**Hand-over after the customer visit**

The customer runs its own dense pallet warehouse, and its fitters repair what runs in it. It needs a low, battery-powered rail cart that drives under a pallet, lifts it and carries it along the storage lanes and across the aisle. The cart changes direction at the crossings without turning round. We plan 150 a year.

- **Load:** 1,500 kg on a 1,200 × 1,000 mm pallet, the 1,200 side across the lane, up to 50 mm off centre each way. Pallets more than 20 % overweight must be refused.
- **Lanes:** running flanges 65 mm wide between upright webs 1,020 mm apart. Pallets stand on ledges 220 mm above the running face and sag up to 10 mm. Lift them at least 10 mm clear.
- **Aisle:** two rails with heads 70 mm wide, 894 mm between their inner edges, level with the lanes. The space inside each edge is free to 20 mm deep, also at crossings.
- **Size and mass:** at most 1,550 mm long and 360 kg, for the hoist between levels.
- **Pace:** 1 m/s empty, 0.7 m/s loaded. Changing direction and lifting may take 5 s each.
- **Supply:** 48 V, as on the site's other vehicles. Four hours' work on a charge, then charging at a contact station without a person.
- **Surroundings:** fenced, dry, dusty, 0 to 40 °C.
- **Safety:** it must stop for obstacles, have an emergency stop and hold its load without power.
- **Breakdown:** a dead cart must set its pallet down and be towed from either end. A fork truck or crane then lifts it out.
- **Repair:** wheels and battery must be exchangeable with hand tools. A fitter may put a 1 kN foot on the top.

Our shop cuts, folds, welds, machines and coats metal. Regular suppliers cover castings, forgings, mouldings, rubber, gears, hydraulics and electronics.

The designer's answer:

## What rails and pallet leave for the cart

Cart and pallet weigh up to 1,860 kg. On four wheels that is 465 kg, or 4.6 kN, each. In the lane, everything must pass under 210 mm (220 less the sag) and then rise well past 220.

X runs along the aisle and Y along the lane. Heights count from the lowest point of the aisle wheels' flanges; the rail heads lie at 10.

## Two directions without steering

| Choice | Alternative | Decision |
|---|---|---|
| Direction | Four steered wheels: each scrubs its tread under 465 kg at every change, and a flange cannot turn off its rail | Two wheel sets, one of which moves up and down |
| Lane wheels | Four with 40 mm treads: 465/40 = 11.6 kg/mm, above the tread's 10 | Eight: 5.8 kg/mm |
| Travel drive | A motor for each set: a second servo, drive, reducer and brake, never needed together | One servo, with a two-output reducer |
| Lifting | Screws linked by shafts through the battery bay: 15 kN × 14 mm/s = 210 W, about 700 W at 30 % efficiency | Small oil cylinders, joined only by hoses |

Four flanged aisle wheels stay fixed. Eight lane wheels sit on two carriers in side chambers. Of the carriers' 40 mm stroke, 15 brings the wheels to the rail and 25 raises the cart.

With the bars down, the cart is 187 high. In the lane that is 187 − 10 + 25 = 202 mm above the rail; raised, it is 242.

Four rollers measure 1,016 mm across and steer the cart with 2 mm of play a side. Bevelled end plates and ramped shoes lead it into the webs.

## One servo for twelve wheels

The 750 W servo gives 2.4 N m, and 7.2 at peak. Through 16:1 at 90 % that is 34.6 and about 100 N m. At 3,000 rpm a 120 mm wheel runs 1.18 m/s.

With rolling resistance taken as 1.5 %, the full load needs 1,860 × 9.81 × 0.015 = 274 N, or 16 N m at the wheels. The rest serves starts and slopes in the rails.

One output turns a lay shaft, from which four chains reach the aisle wheels. The other feeds the rear lane axle, and more chains and two cross tubes pass the drive on. Both sets always turn; the hanging one idles.

The feed chain must follow the carriers. It lies level at half stroke, so its centre distance is 171.45 mm at both ends of travel and only 1.2 mm less in the middle. At peak torque it pulls 100/0.0305 = 3.3 kN; an 08B chain breaks at 17.8 kN.

## Eight equal cylinders

Four cylinders push the carriers down and four raise the bars. Each has a 40 mm bore, so four give 5,027 mm²: 25.1 kN at 5 MPa and 30.2 at the 6 MPa relief.

| Motion | Needed | Pressure before losses |
|---|---|---|
| Pallet lift | 15 kN | 3.0 MPa |
| Track change, loaded | at most 1,860 × 9.81 = 18.2 kN | 3.6 MPa |

The pump's 4.2 l/min moves four pistons at 14 mm/s, so 40 mm takes 2.9 s. Check valves hold the load with the power off. Four-chamber synchronisers give each corner the same volume.

A guide post beside each rod takes side load. The track cylinders stand only 8 mm from the middle plane of the lane wheels, so wheel load hardly tilts the carriers.

## Wheels that overhang the frame

The aisle wheels stand outside the bulkheads. Their bearings' pressure centres are 40 mm apart, and the tread's middle lies 29 beyond the outer one: 4.6 × 69/40 = 7.9 kN. Two 30206 taper bearings back to back, with 40 kN dynamic capacity, last about 20,000 hours at full load and speed, with the load centred and no side force. Lane wheels carry half as much and run in sealed 6206 ball bearings.

The 15 mm bulkheads are tied by partitions, top rails and side plates. Housing and cylinder seats are machined after welding, because welding moves them.

## Bars that may bend

Each bar is a perforated 3 mm channel on a support of 72 × 15 mm, over rods 520 apart. With an evenly spread load 50 mm off centre each way, the heavier bar carries 8.6 kN, and 290 mm of pallet overhang gives 362 N m at a rod. Across the 18 mm counterbore that is about 180 MPa. A pallet on three boards across the bars puts 2.9 kN at 240 mm: 690 N m, or about 340 MPa if the channel carries nothing. That is close to the yield of S355. A pallet 20 % overweight makes it 408 and would bend supports of S355 for good, so they are of S690QL, which is dearer and slower to drill. Many lifts could still crack them at the counterbores and bring the load down: as drilled plate of EN 1993-1-9 class 90, they stand about 2,000,000 × (90/340)³ = 37,000 such lifts. They must be made thicker there, for a number of lifts that the customer has yet to name, and tested for that.

By estimate, a bar bends up to 16 mrad at its rods under the rated pallet. The supports therefore rock on spherical washers, and the guide posts have play.

## Pieces, materials and processes

At 150 carts a year, plate needs no tooling. Treads, 1,800 a year, justify moulds.

| Pieces | Material | Process and what it asks |
|---|---|---|
| Bulkheads, partitions, rails, side plates, tray, beams, pads | S355, 6 to 15 mm | Laser cut, welded; stock left on seats |
| End plates | S235, 10 mm | Laser cut, milled |
| Decks, hatch, side covers | S235, 3 mm | Laser cut; folded where they have lips |
| Bars; supports | S355; S690QL | Laser cut and folded; laser cut and drilled |
| Carriers and feet | S355, 12 and 20 mm | Laser cut, welded, seats then machined |
| Housings, caps, wheel cores | C45 | Turned, drilled |
| Wheel axles | 42CrMo4 | Turned, ground |
| Lay shaft; cross tubes | C45; S235 | Turned; sawn and drilled |
| Treads | Polyurethane, 95 Shore A | Cast on grooved cores |
| Cylinder bodies | Aluminium 7075-T6 | Milled and bored from block |
| Rods and posts; glands | Chromed C45; phosphor bronze | Turned; rods and posts also ground |
| Cable bridges, hose shelves, shaft hood | DC01, 2 mm | Laser cut, folded |

Servo, reducer, power pack, valves, synchronisers, chains, bearings, battery, controls and sensors are bought.

## Leads and hoses above the chains

Nothing that moves has a lead. Hoses and cables pass the walls in rubber liners and cross the chains on sheet bridges and shelves. The stroke switches sit in the fixed cylinder bodies.

## Building and repairing

1. Weld the frame, machine its seats and coat it.
2. Fit cylinders and aisle wheels.
3. Lift in both carriers from below, complete with wheels.
4. Put in the reducer, push the lay shaft through it and close the aisle chains; then shim and screw the reducer.
5. Close the feed chain and the last lane chain; fit hydraulics and controls.
6. Fit end plates, decks, battery and bars.

A lane wheel is held by one M8 screw. With the cart on blocks, the carriers lowered and the side cover off, it comes out through a cut-out in the side plate. An aisle wheel's flange is larger than its arch, so the end plate's six screws come out first. Four screws free the middle deck, and the battery lifts out under its own hatch.

## Check against the brief

| Target | Verdict |
|---|---|
| 1,500 kg, 50 mm off centre | To be tested, with thicker bar supports. Aisle treads carry about 7 kg/mm centred; off centre under hardest braking one carries 630 kg. With 4 mm of its 69 mm past the rail's edge and 1 mm bevelled off, that is 630/64 = 9.8 kg/mm against 10; a tread of 65 mm would carry 10.5. As the 630 kg is an estimate, the wheel load under braking must still be measured |
| Overload refused above 20 % | To be tested: the 4 MPa switch is meant to trip at 1,650 kg cold and 1,780 warm. Yet 4 MPa gives 20.1 kN; less 1.5 for seals, that lifts 1,896 kg with the bars, so hose losses decide. Its setting must be found between the pressures measured at 1,500 kg cold and 1,800 warm |
| Lanes: 1,020 webs, below 210 | Met: 1,016 and 202; the treads stay 2 mm inside the 65 mm flanges |
| 10 mm clear of ledges | To be tested: 242 − 220 = 22, less an estimated 5 for bar bending, or 9 with the pallet off centre, and less the pallet's own droop |
| Aisle rails | Met: flanges have 2 mm of play a side and use 10 of the 20 mm depth |
| 1,550 mm long | Met: under 1,390 |
| 360 kg | To be tested by weighing: assumed mass 310 |
| 1 and 0.7 m/s | Met by motor speed and torque: 1.18 |
| 5 s for each change or lift | Met: 2.9 s at rated flow |
| 48 V, four hours, unattended charging | 48 V and charging contacts met; hours to be tested, as 1,440 Wh allows a mean of 360 W |
| 0 to 40 °C, dust | To be tested: a cold, loaded track change needs an estimated 4.7 of 5 MPa with a cart of 310 kg. Dust and heat are open: the fan's slots need a filter, and the temperature inside at 40 °C must be worked out with it |
| Obstacles, emergency stop, holding | Holding is missed if a hose fails, for want of burst valves. Fitted: six laser sensors, two stop buttons, check valves and spring brake; function to be tested |
| Dead cart | Missed with a light pallet, by estimate: below 1,500/9.81 = 153 kg, bars included, it can't push the bars down against the seals' estimated 1.5 kN of friction. Each end needs a coupling for a hand pump that presses them down; its place, its hose and a port in the valve block have to be worked out. The rest is to be tested. With outside 24 V, a socket at each end opens brake and lowering valve. Towing points at both ends, fork skids and four lifting threads are there; the front socket and towing point are reached only from below |
| Hand-tool repair | Met for wheels and battery |
| 1 kN foot | To be tested: estimated 170 MPa and 2 mm |

Weak spots, all still open:

- The bars reach 193 mm past the pallet at each end. Pallets closer than about 1,193 mm between centres, or 1,243 with the cart 50 off centre, would be caught by the next lift, which costs storage density. The customer has to say how closely its pallets stand; if closer, the bars must be shorter.
- The buffers are only at the rear. The bars reach 148 mm past the buffers, so a high obstacle meets the bars first. A fitter in front can't reach the rear stop button, so the front plate has a second one in the same circuit. It stands out 24 mm, so a low obstacle in front meets it first and can break it. The front needs buffers longer than the button, and the bars need soft ends.
- The chain bays are open below, which relies on the fence. On blocks outside it they can draw in fingers, so the cart leaves the fence switched off. When switched on again, the controller must let the drive only creep, and only while a button is held, until the warehouse's control releases the cart by radio. The model doesn't have this yet: a touch panel is no safety device, so a wired hold-to-run button is needed.
- The cylinders have no burst valves; a failed hose drops its corner by up to 40 mm. That can crush a hand, so each needs one in its piston-side port, closing above the normal 4.2/4 = 1.05 l/min; a valve for so small a flow, and room for it, have to be found.

The model below has no hand-pump couplings, burst valves, front buffers, soft bar ends, hold-to-run button or air filter, and its bar supports are not yet thickened. All this must be done before release.

design.py (build123d, millimetres) builds the pieces and their assembly, and ends with product, the parts list, where each made piece names the folder of its shop programs. Part 1 of 4:

FILE: design.py
"""Four-way pallet shuttle: 1,500 kg, one travel servo for twelve wheels, hydraulic track change and lift.

X is the cross aisle, Y the storage lane. The cart stands on its aisle wheels, lane wheels up and bars down.
"""
import math
from collections import defaultdict
from functools import cache

from build123d import *


UP, DOWN, RIGHT, LEFT, BACK, FRONT = (0, 0, 1), (0, 0, -1), (1, 0, 0), (-1, 0, 0), (0, 1, 0), (0, -1, 0)
SIDES = (-1, 1)
ON_FACE = (Align.CENTER, Align.CENTER, Align.MIN)


def pair(x, y):
    return [(-x, y), (x, y)]


def quad(x, y):
    return pair(x, -y) + pair(x, y)


def about(centre, spots):
    return [(centre[0] + x, centre[1] + y) for x, y in spots]


def ring(r, angles):
    return [(r * math.cos(math.radians(a)), r * math.sin(math.radians(a))) for a in angles]


def on(z, spots):
    return [(x, y, z) for x, y in spots]


# Metric threads: coarse pitch and clearance hole
PITCH = {2: 0.4, 3: 0.5, 4: 0.7, 5: 0.8, 6: 1, 8: 1.25, 10: 1.5, 12: 1.75}
CLEAR = {2: 2.4, 3: 3.4, 4: 4.5, 5: 5.5, 6: 6.6, 8: 9, 10: 11}
SINK = 2.24  # ISO 10642 head, in thread diameters
RUN_OUT = 3  # a blind hole is drilled this many pitches past its thread
LEAD_IN = 0.5
WASHERS = {8: (8.4, 16, 1.6), 10: (10.5, 20, 2)}  # ISO 7089
WELD_NUTS = {5: (10, 4, 7), 12: (19, 10, 14.8)}  # DIN 929: across flats, height, hole
TIE_HOLE = 5  # takes a cable tie

# Body
HALF_WIDTH, HALF_DEPTH = 500, 500
WHEEL_R, FLANGE_R, RIM_R = 60, 70, 54
AXLE_Z = FLANGE_R  # the rail head lies FLANGE_R - WHEEL_R above the floor
AISLE_X = 370
BOTTOM, SKIRT_Z, FRAME_TOP = 42, 57, 165
PLATE, SHEET = 10, 3
DECK_TOP = FRAME_TOP + SHEET
PLATE_Y = HALF_DEPTH - PLATE
STROKE = 40  # of track change and lift
SEAM = 0.5

# Roller chain 08B-1 (ISO 606), 17 over the pins, on sprockets of 15 teeth; every axle distance is a whole chain
# Each is closed by a clip link, whose clip faces the cart's middle; the feed chain's faces outward.
CHAIN_PITCH, TEETH, ROLLER_D, CHAIN_INNER, CHAIN_WIDTH, LINK_H, LINK_WAIST = 12.7, 15, 8.5, 7.75, 17, 11.8, 9.4
PITCH_R = CHAIN_PITCH / 2 / math.sin(math.pi / TEETH)
TOOTH_ANGLE = 360 / TEETH
TIP_R, TOOTH_T, HUB_R, HUB_L = 33.1, 7.2, 22.5, 28
NEAR_LINKS, FAR_LINKS, SIDE_LINKS, TIE_LINKS, FEED_LINKS = 40, 108, 50, 46, 42


def span(links):
    return (links - TEETH) / 2 * CHAIN_PITCH


LAY_X = (span(NEAR_LINKS) ** 2 - span(FAR_LINKS) ** 2) / (4 * AISLE_X)
LAY_Z = AXLE_Z + math.sqrt(span(NEAR_LINKS) ** 2 - (AISLE_X + LAY_X) ** 2)
NEAR_ANGLE, FAR_ANGLE = [math.degrees(math.atan2(AXLE_Z - LAY_Z, sx * AISLE_X - LAY_X)) for sx in SIDES]
LANE_Z = AXLE_Z + 15  # raised, the lane wheels clear their rails by 15
INNER_Y = span(TIE_LINKS) / 2
OUTER_Y = INNER_Y + span(SIDE_LINKS)
FEED_Z = LANE_Z - STROKE / 2  # at half stroke, so the feed chain is equally taut with the carriers up and down
FEED_Y = OUTER_Y - math.sqrt(span(FEED_LINKS) ** 2 - (STROKE / 2) ** 2)
FEED_TAKE_UP = 6  # the reducer slides forward along the lay shaft, for 2 % of the feed chain's wear
RATIO = 16

# Each of the other nine chains has an idler sprocket on a 6001-2RS, which is set down a slot as the chain wears
# Its hexagon bolt goes into a T-slot nut that cannot turn, so one spanner sets it from above or below. The chains are drawn new and straight
IDLER_TEETH, IDLER_TIP_R, IDLER_BEARING, IDLER_PLAY = 11, 24.9, (12, 28, 8), (0.03, 0.2)
IDLER_R = CHAIN_PITCH / 2 / math.sin(math.pi / IDLER_TEETH)
IDLER_LIFT = PITCH_R + IDLER_R  # from the line of the axles
IDLER_SLOT, IDLER_TRAVEL, FAR_TRAVEL, SIDE_IDLER_Y = 10.6, 30, 42, 264
SLOT_NUT, SLOT_NUT_TONGUE = (15, 15, 6), (9.6, 15, 6)  # DIN 508 M8
SLEEVE_R, SLEEVE_BORE, IDLER_SPACER, LARGE_WASHER = 12, 8.5, (8.4, 16, 6), (8.4, 24, 2)


def beside_run(x, angle, lift):
    """The point at x that lies lift above the line from the lay shaft to an aisle axle."""
    a = math.radians(angle)
    return (x, LAY_Z + (x - LAY_X) * math.tan(a) + lift / abs(math.cos(a)))


# The near idler lies inside its chain, on the lower run; all others lie on the upper run.
AISLE_IDLERS = {-1: beside_run(-285, NEAR_ANGLE, IDLER_R - PITCH_R), 1: beside_run(290, FAR_ANGLE, IDLER_LIFT)}

# Axle units; z runs outward from the back of the wheel's hub
BEARING = (30, 62, 16)  # 6206-2RS C3, under the lane wheels
TAPER, TAPER_CUP, TAPER_CONE = (30, 62, 17.25), 14, 16  # 30206, back to back under the aisle wheels, which carry twice as much
LAY_BEARING = (25, 52, 15)  # 6205-2RS C3
HUB_BORE, HUB_SEAT, END_FLOAT = 25, 24.98, 0.2
BEARING_PRESS, TAPER_PRESS = 0.01, 0.02  # inner rings k5, cones m5; outer rings slide in H7
NILOS_T, SHIM_T, COLLAR_T = 0.3, 0.5, 3  # the shim is chosen for 0.05 of end play
KEY_W, KEY_H, KEY_L, KEY_DEPTH, KEY_TOP = 8, 7, 25, 4, 15.8  # DIN 6885 A
CLIP_30, CLIP_25, CLIP_45 = (28.6, 1.5), (23.9, 1.2), (47.5, 1.75)  # DIN 471 and 472: groove diameter, ring thickness
GROOVE_PLAY, HUB_PLAY = 0.1, 0.2
HOUSING_L, HOUSING_D, HOUSING_PILOT, HOUSING_FLANGE = 50, 74, 73.94, 8
CARRIER_FACE, BULKHEAD_FACE, AISLE_NOSE = -35, -32, -COLLAR_T - NILOS_T  # where the flanges bear; the aisle housing's outer end
HOUSING_SQUARE, HOUSING_FLANGE_R, HOUSING_WAIST_R = 80, 53, 28
HOUSING_SCREWS = ring(45, (45, 135, 225, 315))
WHEEL_SEAT, WHEEL_HUB, WASHER_R, WASHER_T, AXLE_TAP, COLLAR_R, AISLE_COLLAR_R = 32, 33, 15, 6, 17, 18, 19
SPROCKET_SHOULDER = -HOUSING_L - 6.5
SPROCKET_END = SPROCKET_SHOULDER - HUB_L
STUB_END, LONG_END = SPROCKET_END - 4, -167
TEETH_IN, TEETH_OUT, TEETH_FEED = SPROCKET_END + TOOTH_T / 2, SPROCKET_SHOULDER - TOOTH_T / 2, -101.5
STUB_KEYS = [WHEEL_SEAT / 2, SPROCKET_SHOULDER - HUB_L / 2]
LONG_KEYS = STUB_KEYS + [TEETH_FEED + (TOOTH_T - HUB_L) / 2]
TUBE_D, TUBE_WALL, TUBE_SEAT, TUBE_HALF, TUBE_PIN_X, TUBE_PIN_D = 32, 3.5, 24.8, 316, 298, 8
AISLE_FACE, LANE_FACE = 457, 447  # where the hubs' backs lie, in Y and in X
AISLE_TREAD, LANE_TREAD = (-12, 57), (2, 42)  # from, to
FLANGE_T, RECESS_R, RIM_GROOVE, RIM_GROOVE_PITCH = 6, HOUSING_D / 2 + 2, (3, 1), 10
DISH_R, DISH_DEPTH, WHEEL_HOLE_D, PULLER_TAP = 44, 5, 13, 10
WHEEL_HOLES, PULLER_HOLES = ring(30.5, (45, 135, 225, 315)), ring(30.5, (90, 270))
TREAD_CROWN, TREAD_EDGE = 0.4, 1
LAY_D, LAY_SEAT = 28, 27.98
LAY_SHOULDER, LAY_END = AISLE_FACE + SPROCKET_END, AISLE_FACE - HOUSING_L + LAY_BEARING[2]
OUTPUT_Y = FEED_Y - 40  # the middle of the reducer's gears
LAY_KEYS = [-LAY_SHOULDER - HUB_L / 2, OUTPUT_Y, LAY_SHOULDER + HUB_L / 2]
LAY_SPACER = (25.1, 32, 6)  # leaves 0.5 at each end, for the width of the welded frame

# Cylinder with guide post, the same for track change and lift; z runs from its base along the rod
BORE_D, ROD_D, POST_D, POST_X, SLIDE_PLAY = 40, 25, 20, 48, 0.06
BODY_X, BODY_BACK, BODY_PORT, BODY_H, BODY_CORNER = (-28, 68), 28, 34, 88, 3
BODY_FLOOR, PISTON_NOSE, PISTON_TOP, PISTON_D = 8, 3, 26, 39.6
PISTON_GROOVE, GUIDE_RING = (32.5, 20.6, 23.8), (35, 13, 18.6)  # ISO 7425-1 and ISO 10766: diameter, from, to
GLAND_FOOT, GLAND_LAND, GLAND_SEAT, GLAND_TOP = PISTON_TOP + STROKE, 70.5, 79, 83
GLAND_NOSE_D, RELIEF_D, GLAND_D = 38, 42, 45  # the piston seal passes the upper port in the relief, untouched
SEAL_LEADS, SEAL_LEAD_ANGLE = [(BORE_D, 41.8, GLAND_FOOT), (RELIEF_D, 43.4, GLAND_SEAT)], 30  # bore, mouth, level
GLAND_RING = (38.9, 73.3, 76)
ROD_SEAL, WIPER = (33, 70, 76), (33, 79, GLAND_TOP)
ROD_END, SPIGOT_D, SPIGOT_H, SPIGOT_PLAY, ROD_TAP, ROD_FLATS, POST_FLATS = 94, 14, 2, 0.1, 16, 19, 17
FLATS_L = ROD_END - BODY_H
POST_START, POST_HOLE_D, BUSH_D, BUSH_L = 1, 21, 23, 25
POST_COLLAR, COLLAR_HOLE_D = (26, 7, 13), 27  # keeps the post in its body, and trips a switch at each end of the stroke
COLLAR_HOLE_L = POST_COLLAR[2] + STROKE + 2
PORT_D, PORT_PITCH, PORT_CORE, PORT_TAP, PORT_DRILL, PORT_WAY = 9.728, 0.907, 8.8, 9, 11, 3  # G1/8 to ISO 228
PORT_Z, SWITCH_Z, SWITCH_TIP = (10, 68), (POST_COLLAR[1] + 2, POST_COLLAR[2] + STROKE - 2), POST_COLLAR[0] / 2 + 1
BODY_SCREWS, BODY_TAP = [(x, y) for x in (-18, 60) for y in (-20, 20)], 13
BANJO_EYE, BANJO_RING, BANJO_HEAD = (17, 10), (13.5, 1), (14, 6)  # DIN 7642, 7603 and 7643: across, high; 18 in all
BANJO_Z, BANJO_TAIL, FERRULE = BANJO_RING[1] + BANJO_EYE[1] / 2, 25, (11, 14)
LIFT_OUTLETS, TRACK_OUTLETS = (45, 0), (10, -65)  # the angles at which the hoses leave the two ports

# Welded frame
BULKHEAD_T, BULKHEAD_BOTTOM = 15, AXLE_Z - 46
FLANGE_SEAT = (HOUSING_SQUARE + 4, HOUSING_SQUARE + 4, 2)  # milled into the bulkheads after welding
BULKHEAD_OUT = AISLE_FACE + BULKHEAD_FACE + FLANGE_SEAT[2]
BULKHEAD_Y = BULKHEAD_OUT - BULKHEAD_T
PARTITION_X, PARTITION_Y = 322, 296
RAIL_Z = FRAME_TOP - PLATE
SIDE_T, SIDE_Z = 6, 95
FRAME_X = HALF_WIDTH - SHEET
EAR_X = 443
POST_SQUARE, POST_TAP = 20, 14
POST_DECK_TAP = 9
POST_L = PLATE_Y - BULKHEAD_OUT
TRAY_T, FLOOR_Z = 6, 46
TRAY_Y, TRAY_Z = PARTITION_Y - TRAY_T, FLOOR_Z - TRAY_T
SEAT_CUT, SEAT_R = 1, 8  # what is milled off the cylinders' seats after welding
TRACK_X = FRAME_X - SIDE_T - 2 - BODY_BACK
TRACK_Y = (OUTER_Y + INNER_Y + BODY_X[0] + BODY_X[1]) / 2
TRACK_Z = RAIL_Z + SEAT_CUT
TRACK_SEAT, TRACK_SEATS = (84, 114), [(TRACK_X - 13, s * (OUTER_Y + INNER_Y) / 2) for s in SIDES]
CARRIER_T, CARRIER_HALF, CARRIER_H, CARRIER_WAIST, CARRIER_EAR = 12, 364, 48, 35, 68
CARRIER_X = LANE_FACE + CARRIER_FACE - CARRIER_T
BANJO_RELIEFS, BANJO_RELIEF = pair(TRACK_Y, 24), (66, 24, 6)  # in the carrier's outer face: length, width, depth
IDLER_REACH = CARRIER_X - LANE_FACE - TEETH_OUT
IDLER_WINDOWS, IDLER_WINDOW = [(CARRIER_X - 20, s * SIDE_IDLER_Y) for s in SIDES], (32, 50)
FOOT_T, FOOT_ROOT, FOOT_HALF, FOOT_X, FOOT_SPOT_D = 20, 60, 43, 481, 28
FOOT_Y, FOOT_Z = TRACK_Y - POST_X / 2, TRACK_Z - ROD_END + SEAT_CUT - FOOT_T
# The guide rollers measure 1,016 across, between lane webs 1,020 apart. That play lets the cart stray 8 on its way across the aisle.
# The end plates' bevelled edges pass a web up to 13 off, and a shoe behind each of them leads the web on to the roller.
GUIDE_X, GUIDE_Y, GUIDE_R, GUIDE_H, GUIDE_DROP = 483, 460, 25, 20, 7
SHOE_X, SHOE_Z = GUIDE_X + GUIDE_R - 1, 95
BULKHEAD_BORES = pair(AISLE_X, AXLE_Z) + [(LAY_X, LAY_Z)]
BULKHEAD_TAPS = [s for c in BULKHEAD_BORES for s in about(c, HOUSING_SCREWS)]
CARRIER_BORES = pair(INNER_Y, 0) + pair(OUTER_Y, 0)
CARRIER_TAPS = [s for c in CARRIER_BORES for s in about(c, HOUSING_SCREWS)]
FOOT_SEATS = [(0, -POST_X / 2), (0, POST_X / 2)]
RAIL_SCREWS = [(TRACK_X + y, s * (TRACK_Y - x)) for s in SIDES for x, y in BODY_SCREWS]
RAIL_CLAMPS = [(400, -330), (400, 330)]  # tooling holes
RAIL_HOLE, RAIL_BORE = 7, (12, 3.6)  # the track cylinders float 0.5 each way until they are tightened
RAIL_GUIDES = [(GUIDE_X, s * GUIDE_Y) for s in SIDES]
REDUCER_SCREWS, DRIVER_HOLE = [(24, 64), (24, 143), (132, 143)], 12
COVER_SCREW_Z, SIDE_EYE, SIDE_TOW = 130, (15, 122), (-15, 115)
COVER_SCREWS = pair(168, COVER_SCREW_Z) + pair(380, COVER_SCREW_Z)
BRIDGE_X, BRIDGE_Z, BRIDGE_W, BRIDGE_L, BRIDGE_LEG, BRIDGE_T = 145, 136, 146, 110, 26, 2
BRIDGE_SCREWS, BRIDGE_TIES = pair(45, -18), [(x, y) for x in (-64, -24, 24, 64) for y in (30, 95)]
CABLE_WINDOWS, CABLE_WINDOW, CABLE_WINDOW_R, LINER_T = about((BRIDGE_X, BRIDGE_Z + 10), pair(46, 0)), (54, 24), 8, 2
HOSE_WINDOWS = pair(173, 137)
SHELF_AT, SHELF_W, SHELF_L, SHELF_DROP, SHELF_LIP = (370, 218), 56, 70, 28, 18
SHELF_SCREWS, SHELF_TIES = pair(18, 11), [(x, y) for x in (-18, 18) for y in (-60, -38, -16)]
RAIL_SHELVES = [(SHELF_AT[0] + x, s * (SHELF_AT[1] + y)) for s in SIDES for x, y in SHELF_SCREWS]
HOOD_AT, HOOD_L, HOOD_H, HOOD_TOP, HOOD_FOOT = (-200, -58), 254, 91, 32, 20
HOOD_SCREWS, HOOD_TIES = [(12, -110), (12, 110)], [(-10, y) for y in range(-115, 116, 46)]
BELLY_X, BELLY_Y = 295, (BULKHEAD_Y - 2, PLATE_Y + 2)
BELLY_SCREWS = [(x, BULKHEAD_Y + BULKHEAD_T / 2) for x in (-260, -90, 90, 260)]
BELLY_TAPS = [(x, BOTTOM, BULKHEAD_T / 2) for x, _ in BELLY_SCREWS]
SKID_X, SKID_W, SKID_HALF = 272, 112, 240
TOW_PLATE, TOW_PLATE_Z, TOW_HOLE_D = (100, 48), 52, 22
TOW_HOLE, TOW_SOCKET, TOW_WINDOW = (0, 25), (33, 25), (96, 46)  # y runs outward from the front bulkhead

# Lifting bars
BAR_X, BAR_WIDTH, BAR_HALF, LIFT_Y = 289, 85, 668, 260
BAR_TIP, BAR_TIP_ANGLE, BAR_TIP_CORNER, BAR_RELIEF, BAR_HOLE_D, BAR_GRIP_D = 25, 22, 10, 2, 19, 4.5
SUPPORT_W, SUPPORT_T, SUPPORT_HALF, SUPPORT_Z = 72, 15, 655, DECK_TOP + 1
BAR_H, BAR_SKIRT = SUPPORT_T + SHEET, 14
BAR_SCREWS = about((0, -LIFT_Y), quad(26, 28)) + about((0, LIFT_Y), quad(26, 28))
BAR_ROD_HOLES = [(0, -LIFT_Y), (0, LIFT_Y)]
BAR_POST_HOLES = [(0, POST_X - LIFT_Y), (0, LIFT_Y - POST_X)]
SUPPORT_SEATS = BAR_ROD_HOLES + BAR_POST_HOLES
# A bar bends 16 mrad at its rods under the rated pallet. It rocks there on spherical washers DIN 6319 C 13 and D 14.2, and its screws leave it play
ROCKER_D, ROCKER_R, ROCKER_H, ROCKER_BALL, ROCKER_CUP, ROCKER_PLAY = 24, 17, 8, (13, 4.6), (14.2, 5), 0.5  # ball and cup: bore, height
SHOULDER, SHOULDER_HEAD, SHOULDER_THREAD = (10, 16), (16, 7), (2.8, 13)  # ISO 7379: diameter and length; its M8 from, to
LIFT_POST_END, LIFT_POST_SPIGOT = ROD_END + ROCKER_H - ROCKER_PLAY, (12, 9)
SUPPORT_BORE_D = 18
SUPPORT_HOLES = [(BAR_ROD_HOLES, 11, 5.5), (BAR_POST_HOLES, 12.2, 6.5)]  # places, diameter, depth of the counterbore
BAR_GRIP = [(x, 34 * k) for k in range(-19, 20) if not 6 < abs(k) < 10 for x in ((-11, 11) if k % 2 else (-22, 0, 22))]
LIFT_Z = SUPPORT_Z - ROCKER_H - ROD_END
PAD_T, PAD_LEDGE, PAD_Y = 12, 3, LIFT_Y - sum(x for x, _ in BODY_SCREWS) / len(BODY_SCREWS)
PAD_SIZE, PAD_Z, BEAM_H = (2 * (PARTITION_X - BAR_X), 2 * (TRAY_Y - PAD_Y)), LIFT_Z + SEAT_CUT - PAD_T, LIFT_Z - SEAT_CUT - TRAY_Z
PAD_SCREWS = [(y, LIFT_Y - x - PAD_Y) for x, y in BODY_SCREWS]
SKID_HOLES = [(BAR_X + x - SKID_X, s * (PAD_Y + y)) for s in SIDES for x, y in PAD_SCREWS if PAD_Y + y < SKID_HALF]

# End plates, as x across and height
ARCH_R, ARCH_Z, HEEL_X, HEEL_Z = 63.5, 91, 467, 51
EDGE_BEVEL, EDGE_BEVEL_ANGLE = 3, 30  # leads into a lane
TOP_POSTS = pair(432, FRAME_TOP - POST_SQUARE / 2) + pair(144, FRAME_TOP - POST_SQUARE / 2)
LOW_POSTS, LOW_WASHER = pair(216, 64), (6.4, 17, 3)  # screwed in on DIN 7349 washers, as a weld would pull the lay shaft's seat
PLATE_SCREWS = TOP_POSTS + LOW_POSTS
PLATE_BORE_D, PLATE_BORE_DEPTH, BACK_TAP = 12, 6.5, 6
VENT_X, VENT_L, VENT_W = -252.5, 27, 3
VENTS = [(VENT_X, 62.5 + 5.7 * k) for k in range(16)]
EYE_WINDOW, FRONT_EYES, EYE_SCREWS = (12, 24), [(-165, 103), (205, 103)], [(0, -20), (0, 20)]
SWITCH_AT, SWITCH_WINDOW, SWITCH_SCREWS = (128, 116.5), (23, 29), [(0, -22), (0, 22)]
BEZEL_AT, BEZEL_SIZE, BEZEL_T = (0, 102), (182, 108), 2
DISPLAY_AT, DISPLAY_SIZE = (-25, 103.5), (109, 61)
PANEL_STUDS = about(DISPLAY_AT, quad(50, 44))
BEZEL_STUDS, STUD_RELIEF = PANEL_STUDS + [(78, 55)], 6.4
LAMP_AT, LAMP_D, LAMP_STEM = (73, 108), 12, 8
LAMPS = [(x, y) for y in (16, 0, -16) for x in (-7.5, 7.5)]
SOCKETS, SOCKET_WINDOW, SOCKET_SCREWS = [(73, 139), (73, 150)], (12, 5), pair(10, 0)
FAN_AT, FAN_SCREWS, FAN_T, FAN_WIRE = (VENT_X, 105), quad(25, 25), 25, 1.5
LAMP_BOARD_AT, LAMP_BOARD, LAMP_BOARD_SCREWS, LAMP_BOARD_POST = (LAMP_AT[0], 99), (60, 66), quad(25, 27), 6
LAMP_PLUG = (0, -24)
REAR_EYES, BUFFERS, BUFFER_D, BUFFER_L = pair(175, 118), pair(183, 68), 50, 45  # the buffers stand 21 beyond the stop button
TOW_AT, RESCUE_AT = (0, 140), (-40, 140)  # M12 for a towing eye; socket that frees the brake of a dead cart
STOP_AT, FRONT_STOP_AT, STOP_HOLE, STOP_RECESS = (-100, 110), (168, 84), 22.3, (46, 5)  # 22 mm control hole to IEC 60947-5-1
CHARGE_AT, CHARGE_SCREWS, CHARGE_POLES, CHARGE_WINDOW = (0, 90), pair(46, 0), pair(19, 0), (58, 22)
RADIO_AT, RADIO_SCREWS, AERIAL_AT = (105, 90), [(0, -38), (0, 38)], (75, 145)
FRONT_TAPS = [s for c in FRONT_EYES for s in about(c, EYE_SCREWS)] + about(SWITCH_AT, SWITCH_SCREWS) + about(LAMP_BOARD_AT, LAMP_BOARD_SCREWS) + about(FAN_AT, FAN_SCREWS)
REAR_TAPS = [s for c in REAR_EYES for s in about(c, EYE_SCREWS)] + about(RADIO_AT, RADIO_SCREWS)

# Deck
STRIP_X, STRIP_W, STRIP_HALF, STRIP_GAP = 469, 14, 478, 11  # its groove runs on past each end
STRIP_SCREWS = [(0, -470), (0, 470)]
COVER_X = STRIP_X + STRIP_W / 2 + SEAM
DECK_X, DECK_LIP, DECK_LIP_Y = BAR_X - BAR_WIDTH / 2 - 1, 14, 350  # the deck is parted along the foot of each bar
DECK_SCREW_Y, CORNER_SCREWS, CORNER_TAP = 435, [(450, y) for y in (-420, 0, 420)], 6.5
POST_DECK_HOLE = (0, POST_SQUARE / 2, DECK_SCREW_Y - BULKHEAD_OUT)
DECK_SCREWS = [(x, s * DECK_SCREW_Y) for s in SIDES for x, _ in TOP_POSTS if abs(x) < DECK_X]
SIDE_DECK_SCREWS = [(x, s * DECK_SCREW_Y) for s in SIDES for x, _ in TOP_POSTS if x > DECK_X] + CORNER_SCREWS
HOIST_TAPS = [(STRIP_X, -385), (STRIP_X, 385)]  # M10 for four lifting eyes, under the strips
DECK_EYES, DECK_EYE_D = [(435, -35), (435, 35)], 14
DECK_NOTCHES, DECK_NOTCH = [(DECK_X, s * 275) for s in SIDES], (24, 90)  # in the side decks, beside the lift cylinders
DECK_HOOK, DECK_HOOK_D = (-90, 450), 7  # the deck hangs by this hole to be coated
DECK_SLOT_Y, DECK_SLOT_W, DECK_SLOTS = -398, 15, [(-40, 50), (45, 34)]  # x, length
EDGE_EYE_Z, EDGE_EYE_SCREWS = 152, pair(16, 0)
HATCH_AT, HATCH_SIZE, HATCH_T, HATCH_OPENING = (39, -59), (360, 254), SHEET, (324, 230)
# Six posts round the hatch and two horns on each cross beam carry the deck: 170 MPa and 2 mm at most under a foot of 1 kN
HOOD_POSTS = [(-184, -120), (-184, 20)]
DECK_POSTS = HOOD_POSTS + [(40, -180), (206, -180), (75, 62), (185, 62)]
DECK_POST_AF, DECK_POST_L, HOOD_NOTCH_D, HORN_X, HORN_W = 12, FRAME_TOP - FLOOR_Z, 15, 184, 20
HATCH_SCREWS, PULLS, PULL_CUP, PULL_SCREWS = pair(170, 0), pair(124, 0), (42, 44), [(0, -28), (0, 28)]

# Units on the floor tray: where each stands, and its screws
BATTERY_SIZE, BATTERY_SCREWS = (316, 222, 104), quad(147, 100)
PUMP_AT, PUMP_SCREWS = (269, 0), quad(32, 180)
VALVES_AT, VALVES_SCREWS = (-10, 103), quad(50, 41)
SYNC_AT, SYNC_SCREWS = [(-30, 188), (-30, 254)], quad(130, 18)
DRIVE_AT, DRIVE_SCREWS = (-150, -116), [(0, -62), (0, 62)]
CONTACTOR_AT, CONTACTOR_SCREWS = (-150, -3), [(0, -35), (0, 35)]
FUSE_AT, FUSE_SCREWS = (-162, 85), [(0, -35), (0, 35)]
BUS_AT, BUS_SCREWS = (-131, 104), [(0, -42), (0, 42)]
READER_AT, READER_SCREWS, READER_HOLE = (-196, 235), [(0, -27), (0, 27)], 24
RESISTOR_AT, RESISTOR_SCREWS = (-222, -235), [(-10.7, -19.85), (10.7, 19.85)]
DIN_AT, DIN_L, DIN_SCREWS = (-57, -232), 290, pair(139, 0)
DIN_UNITS = {"PLC": (130, 66), "Stop relay": (22.5, 70), "Converter": (54, 66), "Precharge relay": (17.5, 66), "Terminal row": (36, 44)}  # width, height
IO_AT, IO_BOARD, IO_SCREWS, IO_POST, BOARD_T = (157, -235), (124, 94), quad(57, 42), 8, 1.6
IO_INPUTS = [(x, y) for y in (-38, -24) for x in range(-42, 43, 12)]
IO_SUPPLY, IO_PLC, IO_VALVES, IO_PUMP, IO_FAN, IO_LAMPS = (-42, 38), (0, -8), (8, 38), (28, 38), (42, 38), (-54, -8)
TRAY_M6 = about(HATCH_AT, BATTERY_SCREWS) + about(PUMP_AT, PUMP_SCREWS) + about(VALVES_AT, VALVES_SCREWS) + [s for c in SYNC_AT for s in about(c, SYNC_SCREWS)]
TRAY_M4 = about(DRIVE_AT, DRIVE_SCREWS) + about(CONTACTOR_AT, CONTACTOR_SCREWS) + about(FUSE_AT, FUSE_SCREWS) + about(BUS_AT, BUS_SCREWS) + about(READER_AT, READER_SCREWS) + about(DIN_AT, DIN_SCREWS) + about(HOOD_AT, HOOD_SCREWS)
TRAY_M3 = about(IO_AT, IO_SCREWS) + about(RESISTOR_AT, RESISTOR_SCREWS)

# Servo with an 80 mm flange: 70 pilot, four M5 on a 90 circle, 19 shaft; its reducer
MOTOR_X, MOTOR_Z, MOTOR_SQUARE, MOTOR_L, MOTOR_PILOT, MOTOR_SHAFT, MOTOR_FLANGE = -275, 100, 80, 155, 70, 19, 8
MOTOR_SCREWS = ring(45, (45, 135, 225, 315))
GEAR_R, GEAR_W, NOSE_D, NOSE_L, MOTOR_KEY = 29, 29, 45, 19, (6, 25, 19)  # key: square, length, place
REDUCER_SHIM, REDUCER_TAP = 1, 16
REDUCER_X = PARTITION_X - REDUCER_SHIM
PLANET_Y, SPUR_Y, MITRE_Y, SHROUD_Y = -147, -67, -13, 40  # where each part of the reducer begins, from its lane output
FEED_TEETH = LANE_FACE + TEETH_FEED - REDUCER_X
FEED_KEY = FEED_TEETH + (KEY_L - TOOTH_T) / 2
GUARD_R, GUARD_T, GUARD_GAP, GUARD_PLAY = 35, 4, 0.3, 0.3


# Features that many pieces share

def frame_at(origin, z=UP, x=RIGHT):
    return Plane(origin, x_dir=x, z_dir=z).location


def hole(spots, d, depth, way=DOWN):
    with Locations(*[Plane(origin=s, z_dir=way).location for s in spots]):
        Cylinder(d / 2, depth, align=ON_FACE, mode=Mode.SUBTRACT)


def blind_tap(spots, m, depth, way=DOWN):
    hole(spots, m, depth, way)
    hole(spots, m - PITCH[m], depth + RUN_OUT * PITCH[m], way)


def cone(spots, d, way=DOWN):
    with Locations(*[Plane(origin=s, z_dir=way).location for s in spots]):
        Cone(d / 2, 0, d / 2, align=ON_FACE, mode=Mode.SUBTRACT)


def countersunk(spots, m, depth, way=DOWN):
    hole(spots, CLEAR[m], depth, way)
    cone(spots, SINK * m, way)


def seat(spots, d, depth, way=DOWN):
    """A bore with a lead-in."""
    hole(spots, d, depth, way)
    with Locations(*[Plane(origin=s, z_dir=way).location for s in spots]):
        Cone(d / 2 + LEAD_IN, d / 2, LEAD_IN, align=ON_FACE, mode=Mode.SUBTRACT)


def boss(spots, d, height, way=UP):
    with Locations(*[Plane(origin=s, z_dir=way).location for s in spots]):
        Cylinder(d / 2, height, align=ON_FACE)


def slab(spots, size, r=0, mode=Mode.ADD):
    """Blocks that stand on the spots, with their upright edges rounded."""
    with BuildSketch(mode=Mode.PRIVATE) as base:
        RectangleRounded(size[0], size[1], r) if r else Rectangle(size[0], size[1])
    for spot in spots:
        extrude(Pos(*spot) * base.sketch, amount=size[2], mode=mode)


def window(spots, size, depth, r=2):
    slab(on(0, spots), (*size, depth), r, Mode.SUBTRACT)


def slot(start, end, width, depth):
    """Through a plate, between two centres."""
    with BuildSketch(mode=Mode.PRIVATE) as cut:
        SlotCenterPoint((Vector(start) + Vector(end)) / 2, end, width)
    extrude(cut.sketch, amount=depth, dir=UP, mode=Mode.SUBTRACT)


def groove(d, low, high):
    """Round a turned piece, down to the diameter d."""
    revolve(Plane.XZ * outline([(d / 2, low), (d, low), (d, high), (d / 2, high)]), axis=Axis.Z, mode=Mode.SUBTRACT)


def outline(corners):
    """A face through corners (x, y) or (x, y, radius)."""
    with BuildSketch(mode=Mode.PRIVATE) as face:
        Polygon(*[c[:2] for c in corners], align=None)
        for x, y, r in [c for c in corners if len(c) == 3]:
            fillet(face.vertices().sort_by_distance((x, y, 0))[0], r)
    return face.sketch


def both_halves(half):
    return half + [(-c[0], *c[1:]) for c in reversed(half)]


def turn(section):
    """Revolves a half section of (radius, z) about Z."""
    revolve(Plane.XZ * outline(section), axis=Axis.Z)


def keyways(spots, r):
    """Closed keyways on the +X side of a shaft of radius r."""
    with BuildSketch(mode=Mode.PRIVATE) as way:
        SlotOverall(KEY_L, KEY_W, rotation=90)
    for z in spots:
        extrude(Pos(r - KEY_DEPTH, 0, z) * (Plane.YZ * way.sketch), amount=KEY_H, dir=RIGHT, mode=Mode.SUBTRACT)


def hub_keyway(z, length, top=KEY_TOP):
    slab([(top / 2, 0, z)], (top, KEY_W, length), mode=Mode.SUBTRACT)


# Frame

def idler_slots(spots, travel, depth):
    window(about((0, -travel / 2), spots), (IDLER_SLOT, travel + SLOT_NUT[1] + 2), depth, 1)


@cache
def bulkhead_blank():
    t = BULKHEAD_T
    with BuildPart() as plate:
        extrude(outline(both_halves([(AISLE_X - 65, BOTTOM, 10), (AISLE_X - 47, BULKHEAD_BOTTOM, 10), (AISLE_X + 47, BULKHEAD_BOTTOM, 10), (EAR_X, SKIRT_Z, 10),
                                     (FRAME_X, SKIRT_Z), (FRAME_X, RAIL_Z), (EAR_X, RAIL_Z), (EAR_X, FRAME_TOP)])), amount=t)
        window([(-40, 97)], (170, 52), t, 15)  # cooling air
        window(CABLE_WINDOWS, CABLE_WINDOW, t, CABLE_WINDOW_R)
        idler_slots([AISLE_IDLERS[-1]], IDLER_TRAVEL, t)
        idler_slots([AISLE_IDLERS[1]], FAR_TRAVEL, t)
        hole(on(t, BULKHEAD_BORES), HOUSING_D, t)
        hole(on(t, BULKHEAD_TAPS), 8, t)
        hole(on(t, LOW_POSTS), 6, t)
        hole(on(t, about((BRIDGE_X, BRIDGE_Z), BRIDGE_SCREWS)), 5, t)
        blind_tap(BELLY_TAPS, 4, POST_DECK_TAP, BACK)
    return plate.part


def make_bulkhead():
    """The front one, which carries the edge sensors; its top face looks outward."""
    with BuildPart() as plate:
        add(bulkhead_blank())
        slab(on(BULKHEAD_T - FLANGE_SEAT[2], BULKHEAD_BORES), FLANGE_SEAT, SEAT_R, Mode.SUBTRACT)
        blind_tap(on(0, edge_eye_screws()), 3, POST_DECK_TAP, UP)
    return plate.part


def make_rear_bulkhead():
    """Its face on z = 0 looks outward."""
    with BuildPart() as plate:
        add(bulkhead_blank())
        slab(on(0, BULKHEAD_BORES), FLANGE_SEAT, SEAT_R, Mode.SUBTRACT)
    return plate.part


def edge_eye_screws():
    return [s for x, _ in DECK_SLOTS for s in about((x, EDGE_EYE_Z), EDGE_EYE_SCREWS)]


def partition_outline():
    """Arched at both ends over the lane axles and tapered over the aisle chains, with two windows for hoses and leads."""
    with BuildSketch(mode=Mode.PRIVATE) as face:
        add(outline(both_halves([(BULKHEAD_Y, RAIL_Z), (BULKHEAD_Y, 126), (388, 126, 40), (345, 111, 60), (PARTITION_Y, 111, 23), (PARTITION_Y, TRAY_Z)])))
        with Locations(*HOSE_WINDOWS):
            RectangleRounded(*CABLE_WINDOW, CABLE_WINDOW_R, mode=Mode.SUBTRACT)
    return face.sketch


def make_right_partition():
    with BuildPart() as plate:
        extrude(partition_outline(), amount=PLATE, dir=UP)
    return plate.part


def make_left_partition():
    with BuildPart() as plate:
        extrude(partition_outline(), amount=PLATE, dir=UP)
        window([(FEED_Y - FEED_TAKE_UP / 2, FEED_Z - NOSE_D / 2)], (NOSE_D + FEED_TAKE_UP + 4, 2 * NOSE_D + 4), PLATE, NOSE_D / 2)  # the reducer's lane output
        for y, z in REDUCER_SCREWS:
            slot((y, z), (y - FEED_TAKE_UP, z), DRIVER_HOLE, PLATE)  # 1 mm of float all round
    return plate.part


def make_side_plate():
    """Its ends run down the bulkheads, and hold them square against the overhung aisle wheels."""
    with BuildPart() as plate:
        extrude(outline(both_halves([(BULKHEAD_Y, RAIL_Z), (BULKHEAD_Y, SKIRT_Z), (OUTER_Y + 30, SKIRT_Z), (OUTER_Y, SIDE_Z)])), amount=SIDE_T, dir=UP)
        hole([(-y, z, SIDE_T) for y, z in REDUCER_SCREWS if z > SIDE_Z], DRIVER_HOLE, SIDE_T)  # lets the driver through to the reducer's screws
        hole([(y, LANE_Z - STROKE, SIDE_T) for y, _ in CARRIER_BORES], 2 * WHEEL_R + 3, SIDE_T)  # lets a lowered wheel be drawn off
        hole(on(SIDE_T, COVER_SCREWS), 4, SIDE_T)
        window([SIDE_EYE], EYE_WINDOW, SIDE_T, 1)
        hole(on(SIDE_T, about(SIDE_EYE, EYE_SCREWS)), 3, SIDE_T)
        hole(on(SIDE_T, [SIDE_TOW]), WELD_NUTS[12][2], SIDE_T)  # M12 for a towing eye
    return plate.part


def make_top_rail():
    half = [(PARTITION_X, BULKHEAD_Y), (EAR_X, BULKHEAD_Y), (EAR_X, PLATE_Y), (FRAME_X - SHEET, PLATE_Y)]
    with BuildPart() as plate:
        extrude(outline([(x, -y) for x, y in half] + half[::-1]), amount=PLATE, dir=UP)
        window([(382, 0)], (66, 210), PLATE, 15)
        window(IDLER_WINDOWS, IDLER_WINDOW, PLATE, 5)
        window(TRACK_SEATS, TRACK_SEAT, SEAT_CUT, SEAT_R)
        hole(on(PLATE, RAIL_SCREWS), RAIL_HOLE, PLATE)
        hole(on(PLATE, RAIL_SCREWS), *RAIL_BORE)
        hole(on(PLATE, RAIL_CLAMPS), 8, PLATE)
        hole(on(PLATE, DECK_EYES + RAIL_GUIDES), 12, PLATE)
        hole(on(PLATE, HOIST_TAPS), 10, PLATE)
        hole(on(PLATE, about((STRIP_X, 0), STRIP_SCREWS) + RAIL_SHELVES), 4, PLATE)
        blind_tap(on(PLATE, CORNER_SCREWS), 4, CORNER_TAP)
    return plate.part


def make_floor_tray():
    t, (front, back, inner) = TRAY_T, (FEED_Y + SPUR_Y - FEED_TAKE_UP - 4, FEED_Y + 34, -184)
    with BuildPart() as tray:
        extrude(outline([(-PARTITION_X, -TRAY_Y), (PARTITION_X, -TRAY_Y), (PARTITION_X, TRAY_Y), (-PARTITION_X, TRAY_Y),
                         (-PARTITION_X, back), (inner, back, 15), (inner, front, 15), (-PARTITION_X, front)]), amount=t, dir=UP)  # cut away under the reducer
        hole([(*READER_AT, t)], READER_HOLE, t)
        hole(on(t, DECK_POSTS), CLEAR[6], t)
        hole([s for x, y in PAD_SCREWS for s in on(t, quad(BAR_X + x, PAD_Y + y))], DRIVER_HOLE, t)  # the way to the lift cylinders' screws
        for m, spots in ((6, TRAY_M6), (4, TRAY_M4), (3, TRAY_M3)):
            hole(on(t, spots), m, t)
    return tray.part


def make_cross_beam():
    """Closes an end of the tray, and carries the outer edges of two cylinder pads. The deck lies on its two horns."""
    inner, outer, top = HORN_X - HORN_W / 2, HORN_X + HORN_W / 2, FRAME_TOP - TRAY_Z
    half = [(PARTITION_X, 0), (PARTITION_X, BEAM_H), (outer + 5, BEAM_H, 8), (outer, top), (inner, top), (inner - 5, BEAM_H, 8)]
    with BuildPart() as beam:
        extrude(outline(both_halves(half)), amount=TRAY_T, dir=UP)
        hole([(x, BEAM_H - 10, TRAY_T) for x in range(-200, 201, 80)], TIE_HOLE + 1, TRAY_T)
    return beam.part


def make_deck_post():
    with BuildPart() as post:
        with BuildSketch():
            RegularPolygon(DECK_POST_AF / 2, 6, major_radius=False)
        extrude(amount=DECK_POST_L)
        blind_tap([(0, 0, 0)], 6, POST_TAP, UP)
    return post.part


def make_lead_in_shoe():
    """Welded to a bulkhead under a guide roller, it stands out through the side cover with a ramp of 15 degrees."""
    back, flush, tip = GUIDE_X - 18, HALF_WIDTH - SEAM, PLATE_Y - SEAM
    with BuildPart() as shoe:
        extrude(outline([(back, BULKHEAD_OUT), (flush, BULKHEAD_OUT), (SHOE_X, GUIDE_Y, 15), (flush, tip), (GUIDE_X, tip, 5), (back, tip - 18, 10)]), amount=PLATE, dir=UP)
        hole([(GUIDE_X, GUIDE_Y, PLATE)], DRIVER_HOLE, PLATE)  # the way to the roller's stud
    return shoe.part


def make_tow_plate():
    """Behind the front plate, and reached from below: it takes a towing hook and the front rescue socket."""
    w, d = TOW_PLATE
    with BuildPart() as plate:
        extrude(outline(both_halves([(w / 2, 0), (w / 2, d, 15)])), amount=PLATE, dir=UP)
        hole(on(PLATE, [TOW_HOLE]), TOW_HOLE_D, PLATE)
        hole(on(PLATE, [TOW_SOCKET]), 12, PLATE)
    return plate.part


def make_cylinder_pad():
    """Its ledge, toward +X, lies against the partition."""
    with BuildPart() as pad:
        slab([(0, 0, 0)], (*PAD_SIZE, PAD_T))
        slab([(-PAD_LEDGE, 0, PAD_T - SEAT_CUT)], (*PAD_SIZE, SEAT_CUT), mode=Mode.SUBTRACT)
        hole(on(PAD_T, PAD_SCREWS), RAIL_HOLE, PAD_T)
    return pad.part


def make_plate_post():
    with BuildPart() as post:
        slab([(0, 0, 0)], (POST_SQUARE, POST_SQUARE, POST_L))
        blind_tap([(0, 0, POST_L)], 6, POST_TAP)
        blind_tap([POST_DECK_HOLE], 4, POST_DECK_TAP, FRONT)
    return post.part


def make_cable_bridge():
    """Carries the leads over the aisle chain."""
    t = BRIDGE_T
    with BuildPart() as bridge:
        section = outline([(0, 0, 2 * t), (0, -BRIDGE_LEG), (t, -BRIDGE_LEG), (t, -t, t), (BRIDGE_L, -t), (BRIDGE_L, 0)])
        extrude(Plane.YZ * section, amount=BRIDGE_W / 2, both=True)
        hole([(x, t, z) for x, z in BRIDGE_SCREWS], CLEAR[5], t, FRONT)
        hole(on(0, BRIDGE_TIES), TIE_HOLE, t)
    return bridge.part


def cranked(width, top, drop, bottom, holes):
    """A Z of sheet: its web stands on y = 0, its top runs along +Y at z = 0 and its bottom along -Y."""
    t = BRIDGE_T
    with BuildPart() as sheet:
        section = outline([(top, 0), (0, 0, 2 * t), (0, t - drop, t), (t - bottom, t - drop), (t - bottom, -drop), (t, -drop, 2 * t), (t, -t, t), (top, -t)])
        extrude(Plane.YZ * section, amount=width / 2, both=True)
        for d, spots in holes.items():
            hole(on(0, spots), d, drop)
    return sheet.part


HOSE_SHELF = (SHELF_W, SHELF_LIP, SHELF_DROP, SHELF_L, {CLEAR[4]: SHELF_SCREWS, TIE_HOLE: SHELF_TIES})
HOOD_HOLES = {CLEAR[4]: HOOD_SCREWS, TIE_HOLE: HOOD_TIES, HOOD_NOTCH_D: about((-HOOD_AT[0], -HOOD_AT[1]), HOOD_POSTS)}
SHAFT_HOOD = (HOOD_L, HOOD_TOP, HOOD_H, HOOD_FOOT, {d: [(y, -x) for x, y in spots] for d, spots in HOOD_HOLES.items()})


def make_hose_shelf():
    """Hangs from the top rail and carries hoses and leads over a side chain."""
    return cranked(*HOSE_SHELF)


def make_shaft_hood():
    """Stands on the tray and carries hoses and leads over the lay shaft."""
    return cranked(*SHAFT_HOOD)


def sleeve_foot(long):
    """Where the idler's inner ring bears. The long sleeve reaches the inner row of chain."""
    return IDLER_REACH + long * (TEETH_OUT - TEETH_IN) - IDLER_BEARING[2] / 2


def sleeve_side(long):
    foot, r, shoulder = sleeve_foot(long), (IDLER_BEARING[0] - IDLER_PLAY[0]) / 2, IDLER_SPACER[1] / 2
    end = foot + IDLER_BEARING[2] - IDLER_PLAY[1]
    return [(r - 0.3, end), (r, end - 0.3), (r, foot), (shoulder, foot), (shoulder, foot - 1), (SLEEVE_R, foot - 1), (SLEEVE_R, 0)]


def idler_sleeve(long):
    side = sleeve_side(long)
    with BuildPart() as sleeve:
        turn([(SLEEVE_BORE / 2, side[0][1]), *side, (SLEEVE_BORE / 2, 0)])
    return sleeve.part


def make_short_sleeve():
    return idler_sleeve(False)


def make_long_sleeve():
    return idler_sleeve(True)


def make_belly_plate():
    """Closes an end bay from below, and stops short of the aisle chains, which hang free."""
    with BuildPart() as plate:
        slab([(0, sum(BELLY_Y) / 2, 0)], (2 * BELLY_X, BELLY_Y[1] - BELLY_Y[0], SHEET), 3)
        countersunk(on(0, BELLY_SCREWS), 4, SHEET, UP)
    return plate.part


def make_front_belly_plate():
    """Open under the tow plate."""
    with BuildPart() as plate:
        add(make_belly_plate())
        window([(0, BULKHEAD_OUT + TOW_HOLE[1])], TOW_WINDOW, SHEET, 10)
    return plate.part

def make_chain_guard():
    """Swings with the feed chain, on the reducer's nose and the rear lane axle, and keeps it off the partition."""
    near, far = span(FEED_LINKS) - 2, span(FEED_LINKS) + FEED_TAKE_UP
    with BuildPart() as guard:
        with BuildSketch():
            SlotCenterPoint((far / 2, 0), (far, 0), 2 * GUARD_R)
            Circle((NOSE_D + GUARD_PLAY) / 2, mode=Mode.SUBTRACT)
        extrude(amount=GUARD_T)
        slot((near, 0), (far, 0), 2 * HUB_R + GUARD_PLAY, GUARD_T)
    return guard.part


# Skin

@cache
def end_plate_blank():
    with BuildPart() as plate:
        extrude(outline(both_halves([(AISLE_X, BOTTOM), (AISLE_X, SKIRT_Z - 1), (HEEL_X - 3, SKIRT_Z - 1, 3), (HEEL_X + 3, HEEL_Z, 3), (HALF_WIDTH, HEEL_Z, 10),
                                     (HALF_WIDTH, DECK_TOP, 8), (COVER_X, DECK_TOP), (COVER_X, FRAME_TOP)])), amount=PLATE, dir=UP)
        with BuildSketch():
            with Locations(*pair(AISLE_X, ARCH_Z / 2)):
                SlotCenterToCenter(ARCH_Z, 2 * ARCH_R, rotation=90)
            with Locations(*VENTS):
                SlotOverall(VENT_L, VENT_W)
        extrude(amount=PLATE, mode=Mode.SUBTRACT)
        low = PLATE - EDGE_BEVEL / math.tan(math.radians(EDGE_BEVEL_ANGLE))
        for s in SIDES:
            bevel = outline([(s * (HALF_WIDTH - EDGE_BEVEL), PLATE), (s * HALF_WIDTH, PLATE), (s * HALF_WIDTH, low)])
            extrude(Plane.XZ * bevel, amount=DECK_TOP, dir=BACK, mode=Mode.SUBTRACT)
        hole(on(PLATE, PLATE_SCREWS), CLEAR[6], PLATE)
        hole(on(PLATE, PLATE_SCREWS), PLATE_BORE_D, PLATE_BORE_DEPTH)
    return plate.part


def make_front_plate():
    with BuildPart() as plate:
        add(end_plate_blank())
        window(FRONT_EYES, EYE_WINDOW, PLATE, 1)
        window([SWITCH_AT], SWITCH_WINDOW, PLATE, 1)
        hole([(*FRONT_STOP_AT, PLATE)], STOP_HOLE, PLATE)
        hole([(*FRONT_STOP_AT, 0)], *STOP_RECESS, UP)
        window([DISPLAY_AT], (DISPLAY_SIZE[0] + 11, DISPLAY_SIZE[1] + 11), PLATE)
        window([(LAMP_AT[0], 120)], (32, 68), PLATE)  # behind lamps and sockets
        hole(on(PLATE, BEZEL_STUDS), CLEAR[3], PLATE)
        cone(on(PLATE, BEZEL_STUDS), STUD_RELIEF)
        blind_tap(on(0, FRONT_TAPS), 3, BACK_TAP, UP)
    return plate.part


def make_rear_plate():
    with BuildPart() as plate:
        add(end_plate_blank())
        window(REAR_EYES, EYE_WINDOW, PLATE, 1)
        hole([(*STOP_AT, PLATE)], STOP_HOLE, PLATE)
        hole([(*STOP_AT, 0)], *STOP_RECESS, UP)
        window([CHARGE_AT], CHARGE_WINDOW, PLATE, 8)
        hole(on(PLATE, about(CHARGE_AT, CHARGE_SCREWS)), 6, PLATE)
        hole(on(PLATE, BUFFERS), 10, PLATE)
        hole(on(PLATE, [AERIAL_AT, RESCUE_AT, TOW_AT]), 12, PLATE)
        blind_tap(on(0, REAR_TAPS), 3, BACK_TAP, UP)
    return plate.part


def make_bezel():
    with BuildPart() as bezel:
        slab([(*BEZEL_AT, 0)], (*BEZEL_SIZE, BEZEL_T), 2)
        window([DISPLAY_AT], DISPLAY_SIZE, BEZEL_T, 1)
        window(SOCKETS, SOCKET_WINDOW, BEZEL_T, 1.5)
        hole(on(BEZEL_T, about(LAMP_AT, LAMPS)), LAMP_STEM, BEZEL_T)
        hole(on(BEZEL_T, [s for c in SOCKETS for s in about(c, SOCKET_SCREWS)]), CLEAR[2], BEZEL_T)
    return bezel.part


LENS = [(0, -6), (LAMP_STEM / 2 - 0.55, -6), (LAMP_STEM / 2 - 0.05, -5.5), (LAMP_STEM / 2 - 0.05, 0), (LAMP_D / 2, 0), (LAMP_D / 2, 1.2), (LAMP_D / 2 - 1.5, 2.5), (0, 2.5)]


def make_lamp_lens():
    with BuildPart() as lens:
        turn(LENS)
    return lens.part


def deck_outline(lip_x):
    """With its two lips laid out flat to lip_x, between their reliefs."""
    root, y = DECK_X - 2 * SHEET - BAR_RELIEF, DECK_LIP_Y + SHEET
    half = [(DECK_X, HALF_DEPTH), (DECK_X, y), (root, y), (root, DECK_LIP_Y), (lip_x, DECK_LIP_Y)]
    with BuildSketch(mode=Mode.PRIVATE) as face:
        add(outline(both_halves([(x, -y) for x, y in half] + half[::-1])))
        with Locations(HATCH_AT):
            RectangleRounded(*HATCH_OPENING, 6, mode=Mode.SUBTRACT)
            with Locations(*HATCH_SCREWS):
                Circle(WELD_NUTS[5][2] / 2, mode=Mode.SUBTRACT)
        with Locations(DECK_HOOK):
            Circle(DECK_HOOK_D / 2, mode=Mode.SUBTRACT)
        for x, length in DECK_SLOTS:
            with Locations((x, DECK_SLOT_Y)):
                RectangleRounded(length, DECK_SLOT_W, 2, mode=Mode.SUBTRACT)
    return face.sketch


def make_deck():
    """Four screws free it, and it lifts out between the bars: filler, fuses, valves and controls lie under it."""
    t, root = SHEET, DECK_X - 2 * SHEET
    with BuildPart() as deck:
        extrude(deck_outline(root), amount=t, dir=UP)
        lip = outline([(root - 1, 0), (DECK_X - t, 0, t), (DECK_X - t, t - DECK_LIP), (DECK_X, t - DECK_LIP), (DECK_X, t, 2 * t), (root - 1, t)])
        for side in (Rot(0, 0, 0), Rot(0, 0, 180)):
            extrude(side * (Plane.XZ * lip), amount=DECK_LIP_Y, both=True)
        countersunk(on(t, DECK_SCREWS), 4, t)
    return deck.part


def make_side_deck():
    inner, outer = STRIP_X - STRIP_W / 2 - SEAM, COVER_X - SEAM
    half = [(DECK_X + SEAM, HALF_DEPTH), (outer, HALF_DEPTH, 1), (outer, STRIP_HALF + STRIP_GAP), (inner, STRIP_HALF + STRIP_GAP)]
    with BuildPart() as deck:
        extrude(outline([(c[0], -c[1], *c[2:]) for c in half] + half[::-1]), amount=SHEET, dir=UP)
        hole(on(SHEET, DECK_EYES), DECK_EYE_D, SHEET)
        window(DECK_NOTCHES, DECK_NOTCH, SHEET, 3)
        hole([(BAR_X, y, SHEET) for _, y in SUPPORT_SEATS], ROD_D + 5, SHEET)
        countersunk(on(SHEET, SIDE_DECK_SCREWS), 4, SHEET)
    return deck.part


def make_hatch():
    with BuildPart() as hatch:
        slab([(0, 0, 0)], (*HATCH_SIZE, HATCH_T), 6)
        window(PULLS, PULL_CUP, HATCH_T, 4)
        hole(on(HATCH_T, HATCH_SCREWS), CLEAR[5], HATCH_T)
        hole(on(HATCH_T, [s for c in PULLS for s in about(c, PULL_SCREWS)]), CLEAR[3], HATCH_T)
    return hatch.part


def make_edge_strip():
    with BuildPart() as strip:
        slab([(0, 0, 0)], (STRIP_W, 2 * STRIP_HALF, SHEET))
        countersunk(on(SHEET, STRIP_SCREWS), 4, SHEET)
    return strip.part


COVER_WINDOWS = [(SIDE_EYE, (EYE_WINDOW[0] + 2, EYE_WINDOW[1] + 2))] + [(at, (46, GUIDE_H + 4)) for at in pair(GUIDE_Y, RAIL_Z - GUIDE_DROP - GUIDE_H / 2)]
COVER_WINDOWS += [(SIDE_TOW, (14, 14))] + [(at, (2 * POST_L + 2, PLATE + 2)) for at in pair(PLATE_Y, SHOE_Z)]


def make_side_cover():
    """Lies with its inside on z = 0; y is the height in the cart."""
    t, lip = SHEET, COVER_X - FRAME_X
    with BuildPart() as cover:
        section = outline([(SKIRT_Z, 0), (FRAME_TOP, 0, t), (FRAME_TOP, lip), (DECK_TOP, lip), (DECK_TOP, t, 2 * t), (SKIRT_Z, t)])
        extrude(Plane.YZ * section, amount=PLATE_Y - SEAM, both=True)
        for at, size in COVER_WINDOWS:
            window([at], size, t)
        countersunk(on(t, COVER_SCREWS), 4, t)
    return cover.part


def bar_tip_outline(width, start, end):
    w = width / 2 - 2 * SHEET - BAR_RELIEF
    return outline(both_halves([(w, start), (w, end - BAR_TIP_CORNER), (w - BAR_TIP_CORNER, end)]))


def tipped_channel(width, half):
    """A channel along Y with its legs and both its ends bent down; the inside of its back lies at SUPPORT_T."""
    t, w = SHEET, width / 2
    channel = outline(both_halves([(w - t, SUPPORT_T, t), (w - t, BAR_H - BAR_SKIRT), (w, BAR_H - BAR_SKIRT), (w, BAR_H, 2 * t)]))
    extrude(Plane.XZ * channel, amount=half - BAR_RELIEF, both=True)
    neck = w - 2 * t - BAR_RELIEF
    slab([(0, 0, SUPPORT_T)], (2 * neck, 2 * half, t))
    for end in (Rot(0, 0, 0), Rot(0, 0, 180)):
        hinge = end * Pos(0, half, SUPPORT_T - t)
        root = hinge * (Plane.XZ * outline(both_halves([(neck, t), (neck, 2 * t)])))
        revolve(root, axis=Axis(hinge.position, -Plane(hinge).x_dir), revolution_arc=BAR_TIP_ANGLE)
        flap = hinge * Rot(-BAR_TIP_ANGLE, 0, 0) * Pos(0, 0, t) * bar_tip_outline(width, 0, BAR_TIP)
        extrude(flap, amount=t)


def make_lifting_bar():
    """A perforated channel whose ends are bent down to run under a sagging pallet."""
    with BuildPart() as bar:
        tipped_channel(BAR_WIDTH, BAR_HALF)
        hole(on(BAR_H, BAR_GRIP), BAR_GRIP_D, SHEET)
        hole(on(BAR_H, BAR_ROD_HOLES), BAR_HOLE_D, SHEET)
        countersunk(on(BAR_H, BAR_SCREWS), 4, SHEET)
    return bar.part


def make_fork_skid():
    """Welded legs up under tray and partition. The forks of a truck ride up its ends and land on its back, 6 below the reducer"""
    with BuildPart() as skid:
        tipped_channel(SKID_W, SKID_HALF)
        hole(on(BAR_H, SKID_HOLES), DRIVER_HOLE, SHEET)  # the way to the lift cylinders' screws
    return skid.part


def make_bar_support():
    with BuildPart() as support:
        slab([(0, 0, 0)], (SUPPORT_W, 2 * SUPPORT_HALF, SUPPORT_T), 6)
        for spots, d, depth in SUPPORT_HOLES:
            seat(on(0, spots), d, SUPPORT_T, UP)
            hole(on(SUPPORT_T, spots), SUPPORT_BORE_D, depth)
        hole(on(SUPPORT_T, BAR_SCREWS), 4, SUPPORT_T)
    return support.part


# Wheels and axles

def rim_grooves(tread):
    """From and to, across the rim: the tread is keyed into them"""
    return [(z - RIM_GROOVE[0] / 2, z + RIM_GROOVE[0] / 2) for z in range(tread[0] + RIM_GROOVE_PITCH, tread[1], RIM_GROOVE_PITCH)]


def core_back(tread, flanged):
    """From the bore out to the rim; the aisle wheel's flange overhangs its housing."""
    c, z, back = LEAD_IN, tread[0], tread[0] - FLANGE_T
    flange = [(RECESS_R, 0), (RECESS_R, back + c), (RECESS_R + c, back), (FLANGE_R - 1, back), (FLANGE_R, back + 1), (FLANGE_R, z - 3), (WHEEL_R + 1, z)]
    return [(HUB_BORE / 2 + c, 0), *(flange if flanged else [(19, 0), (21, z)]), (RIM_R, z)]
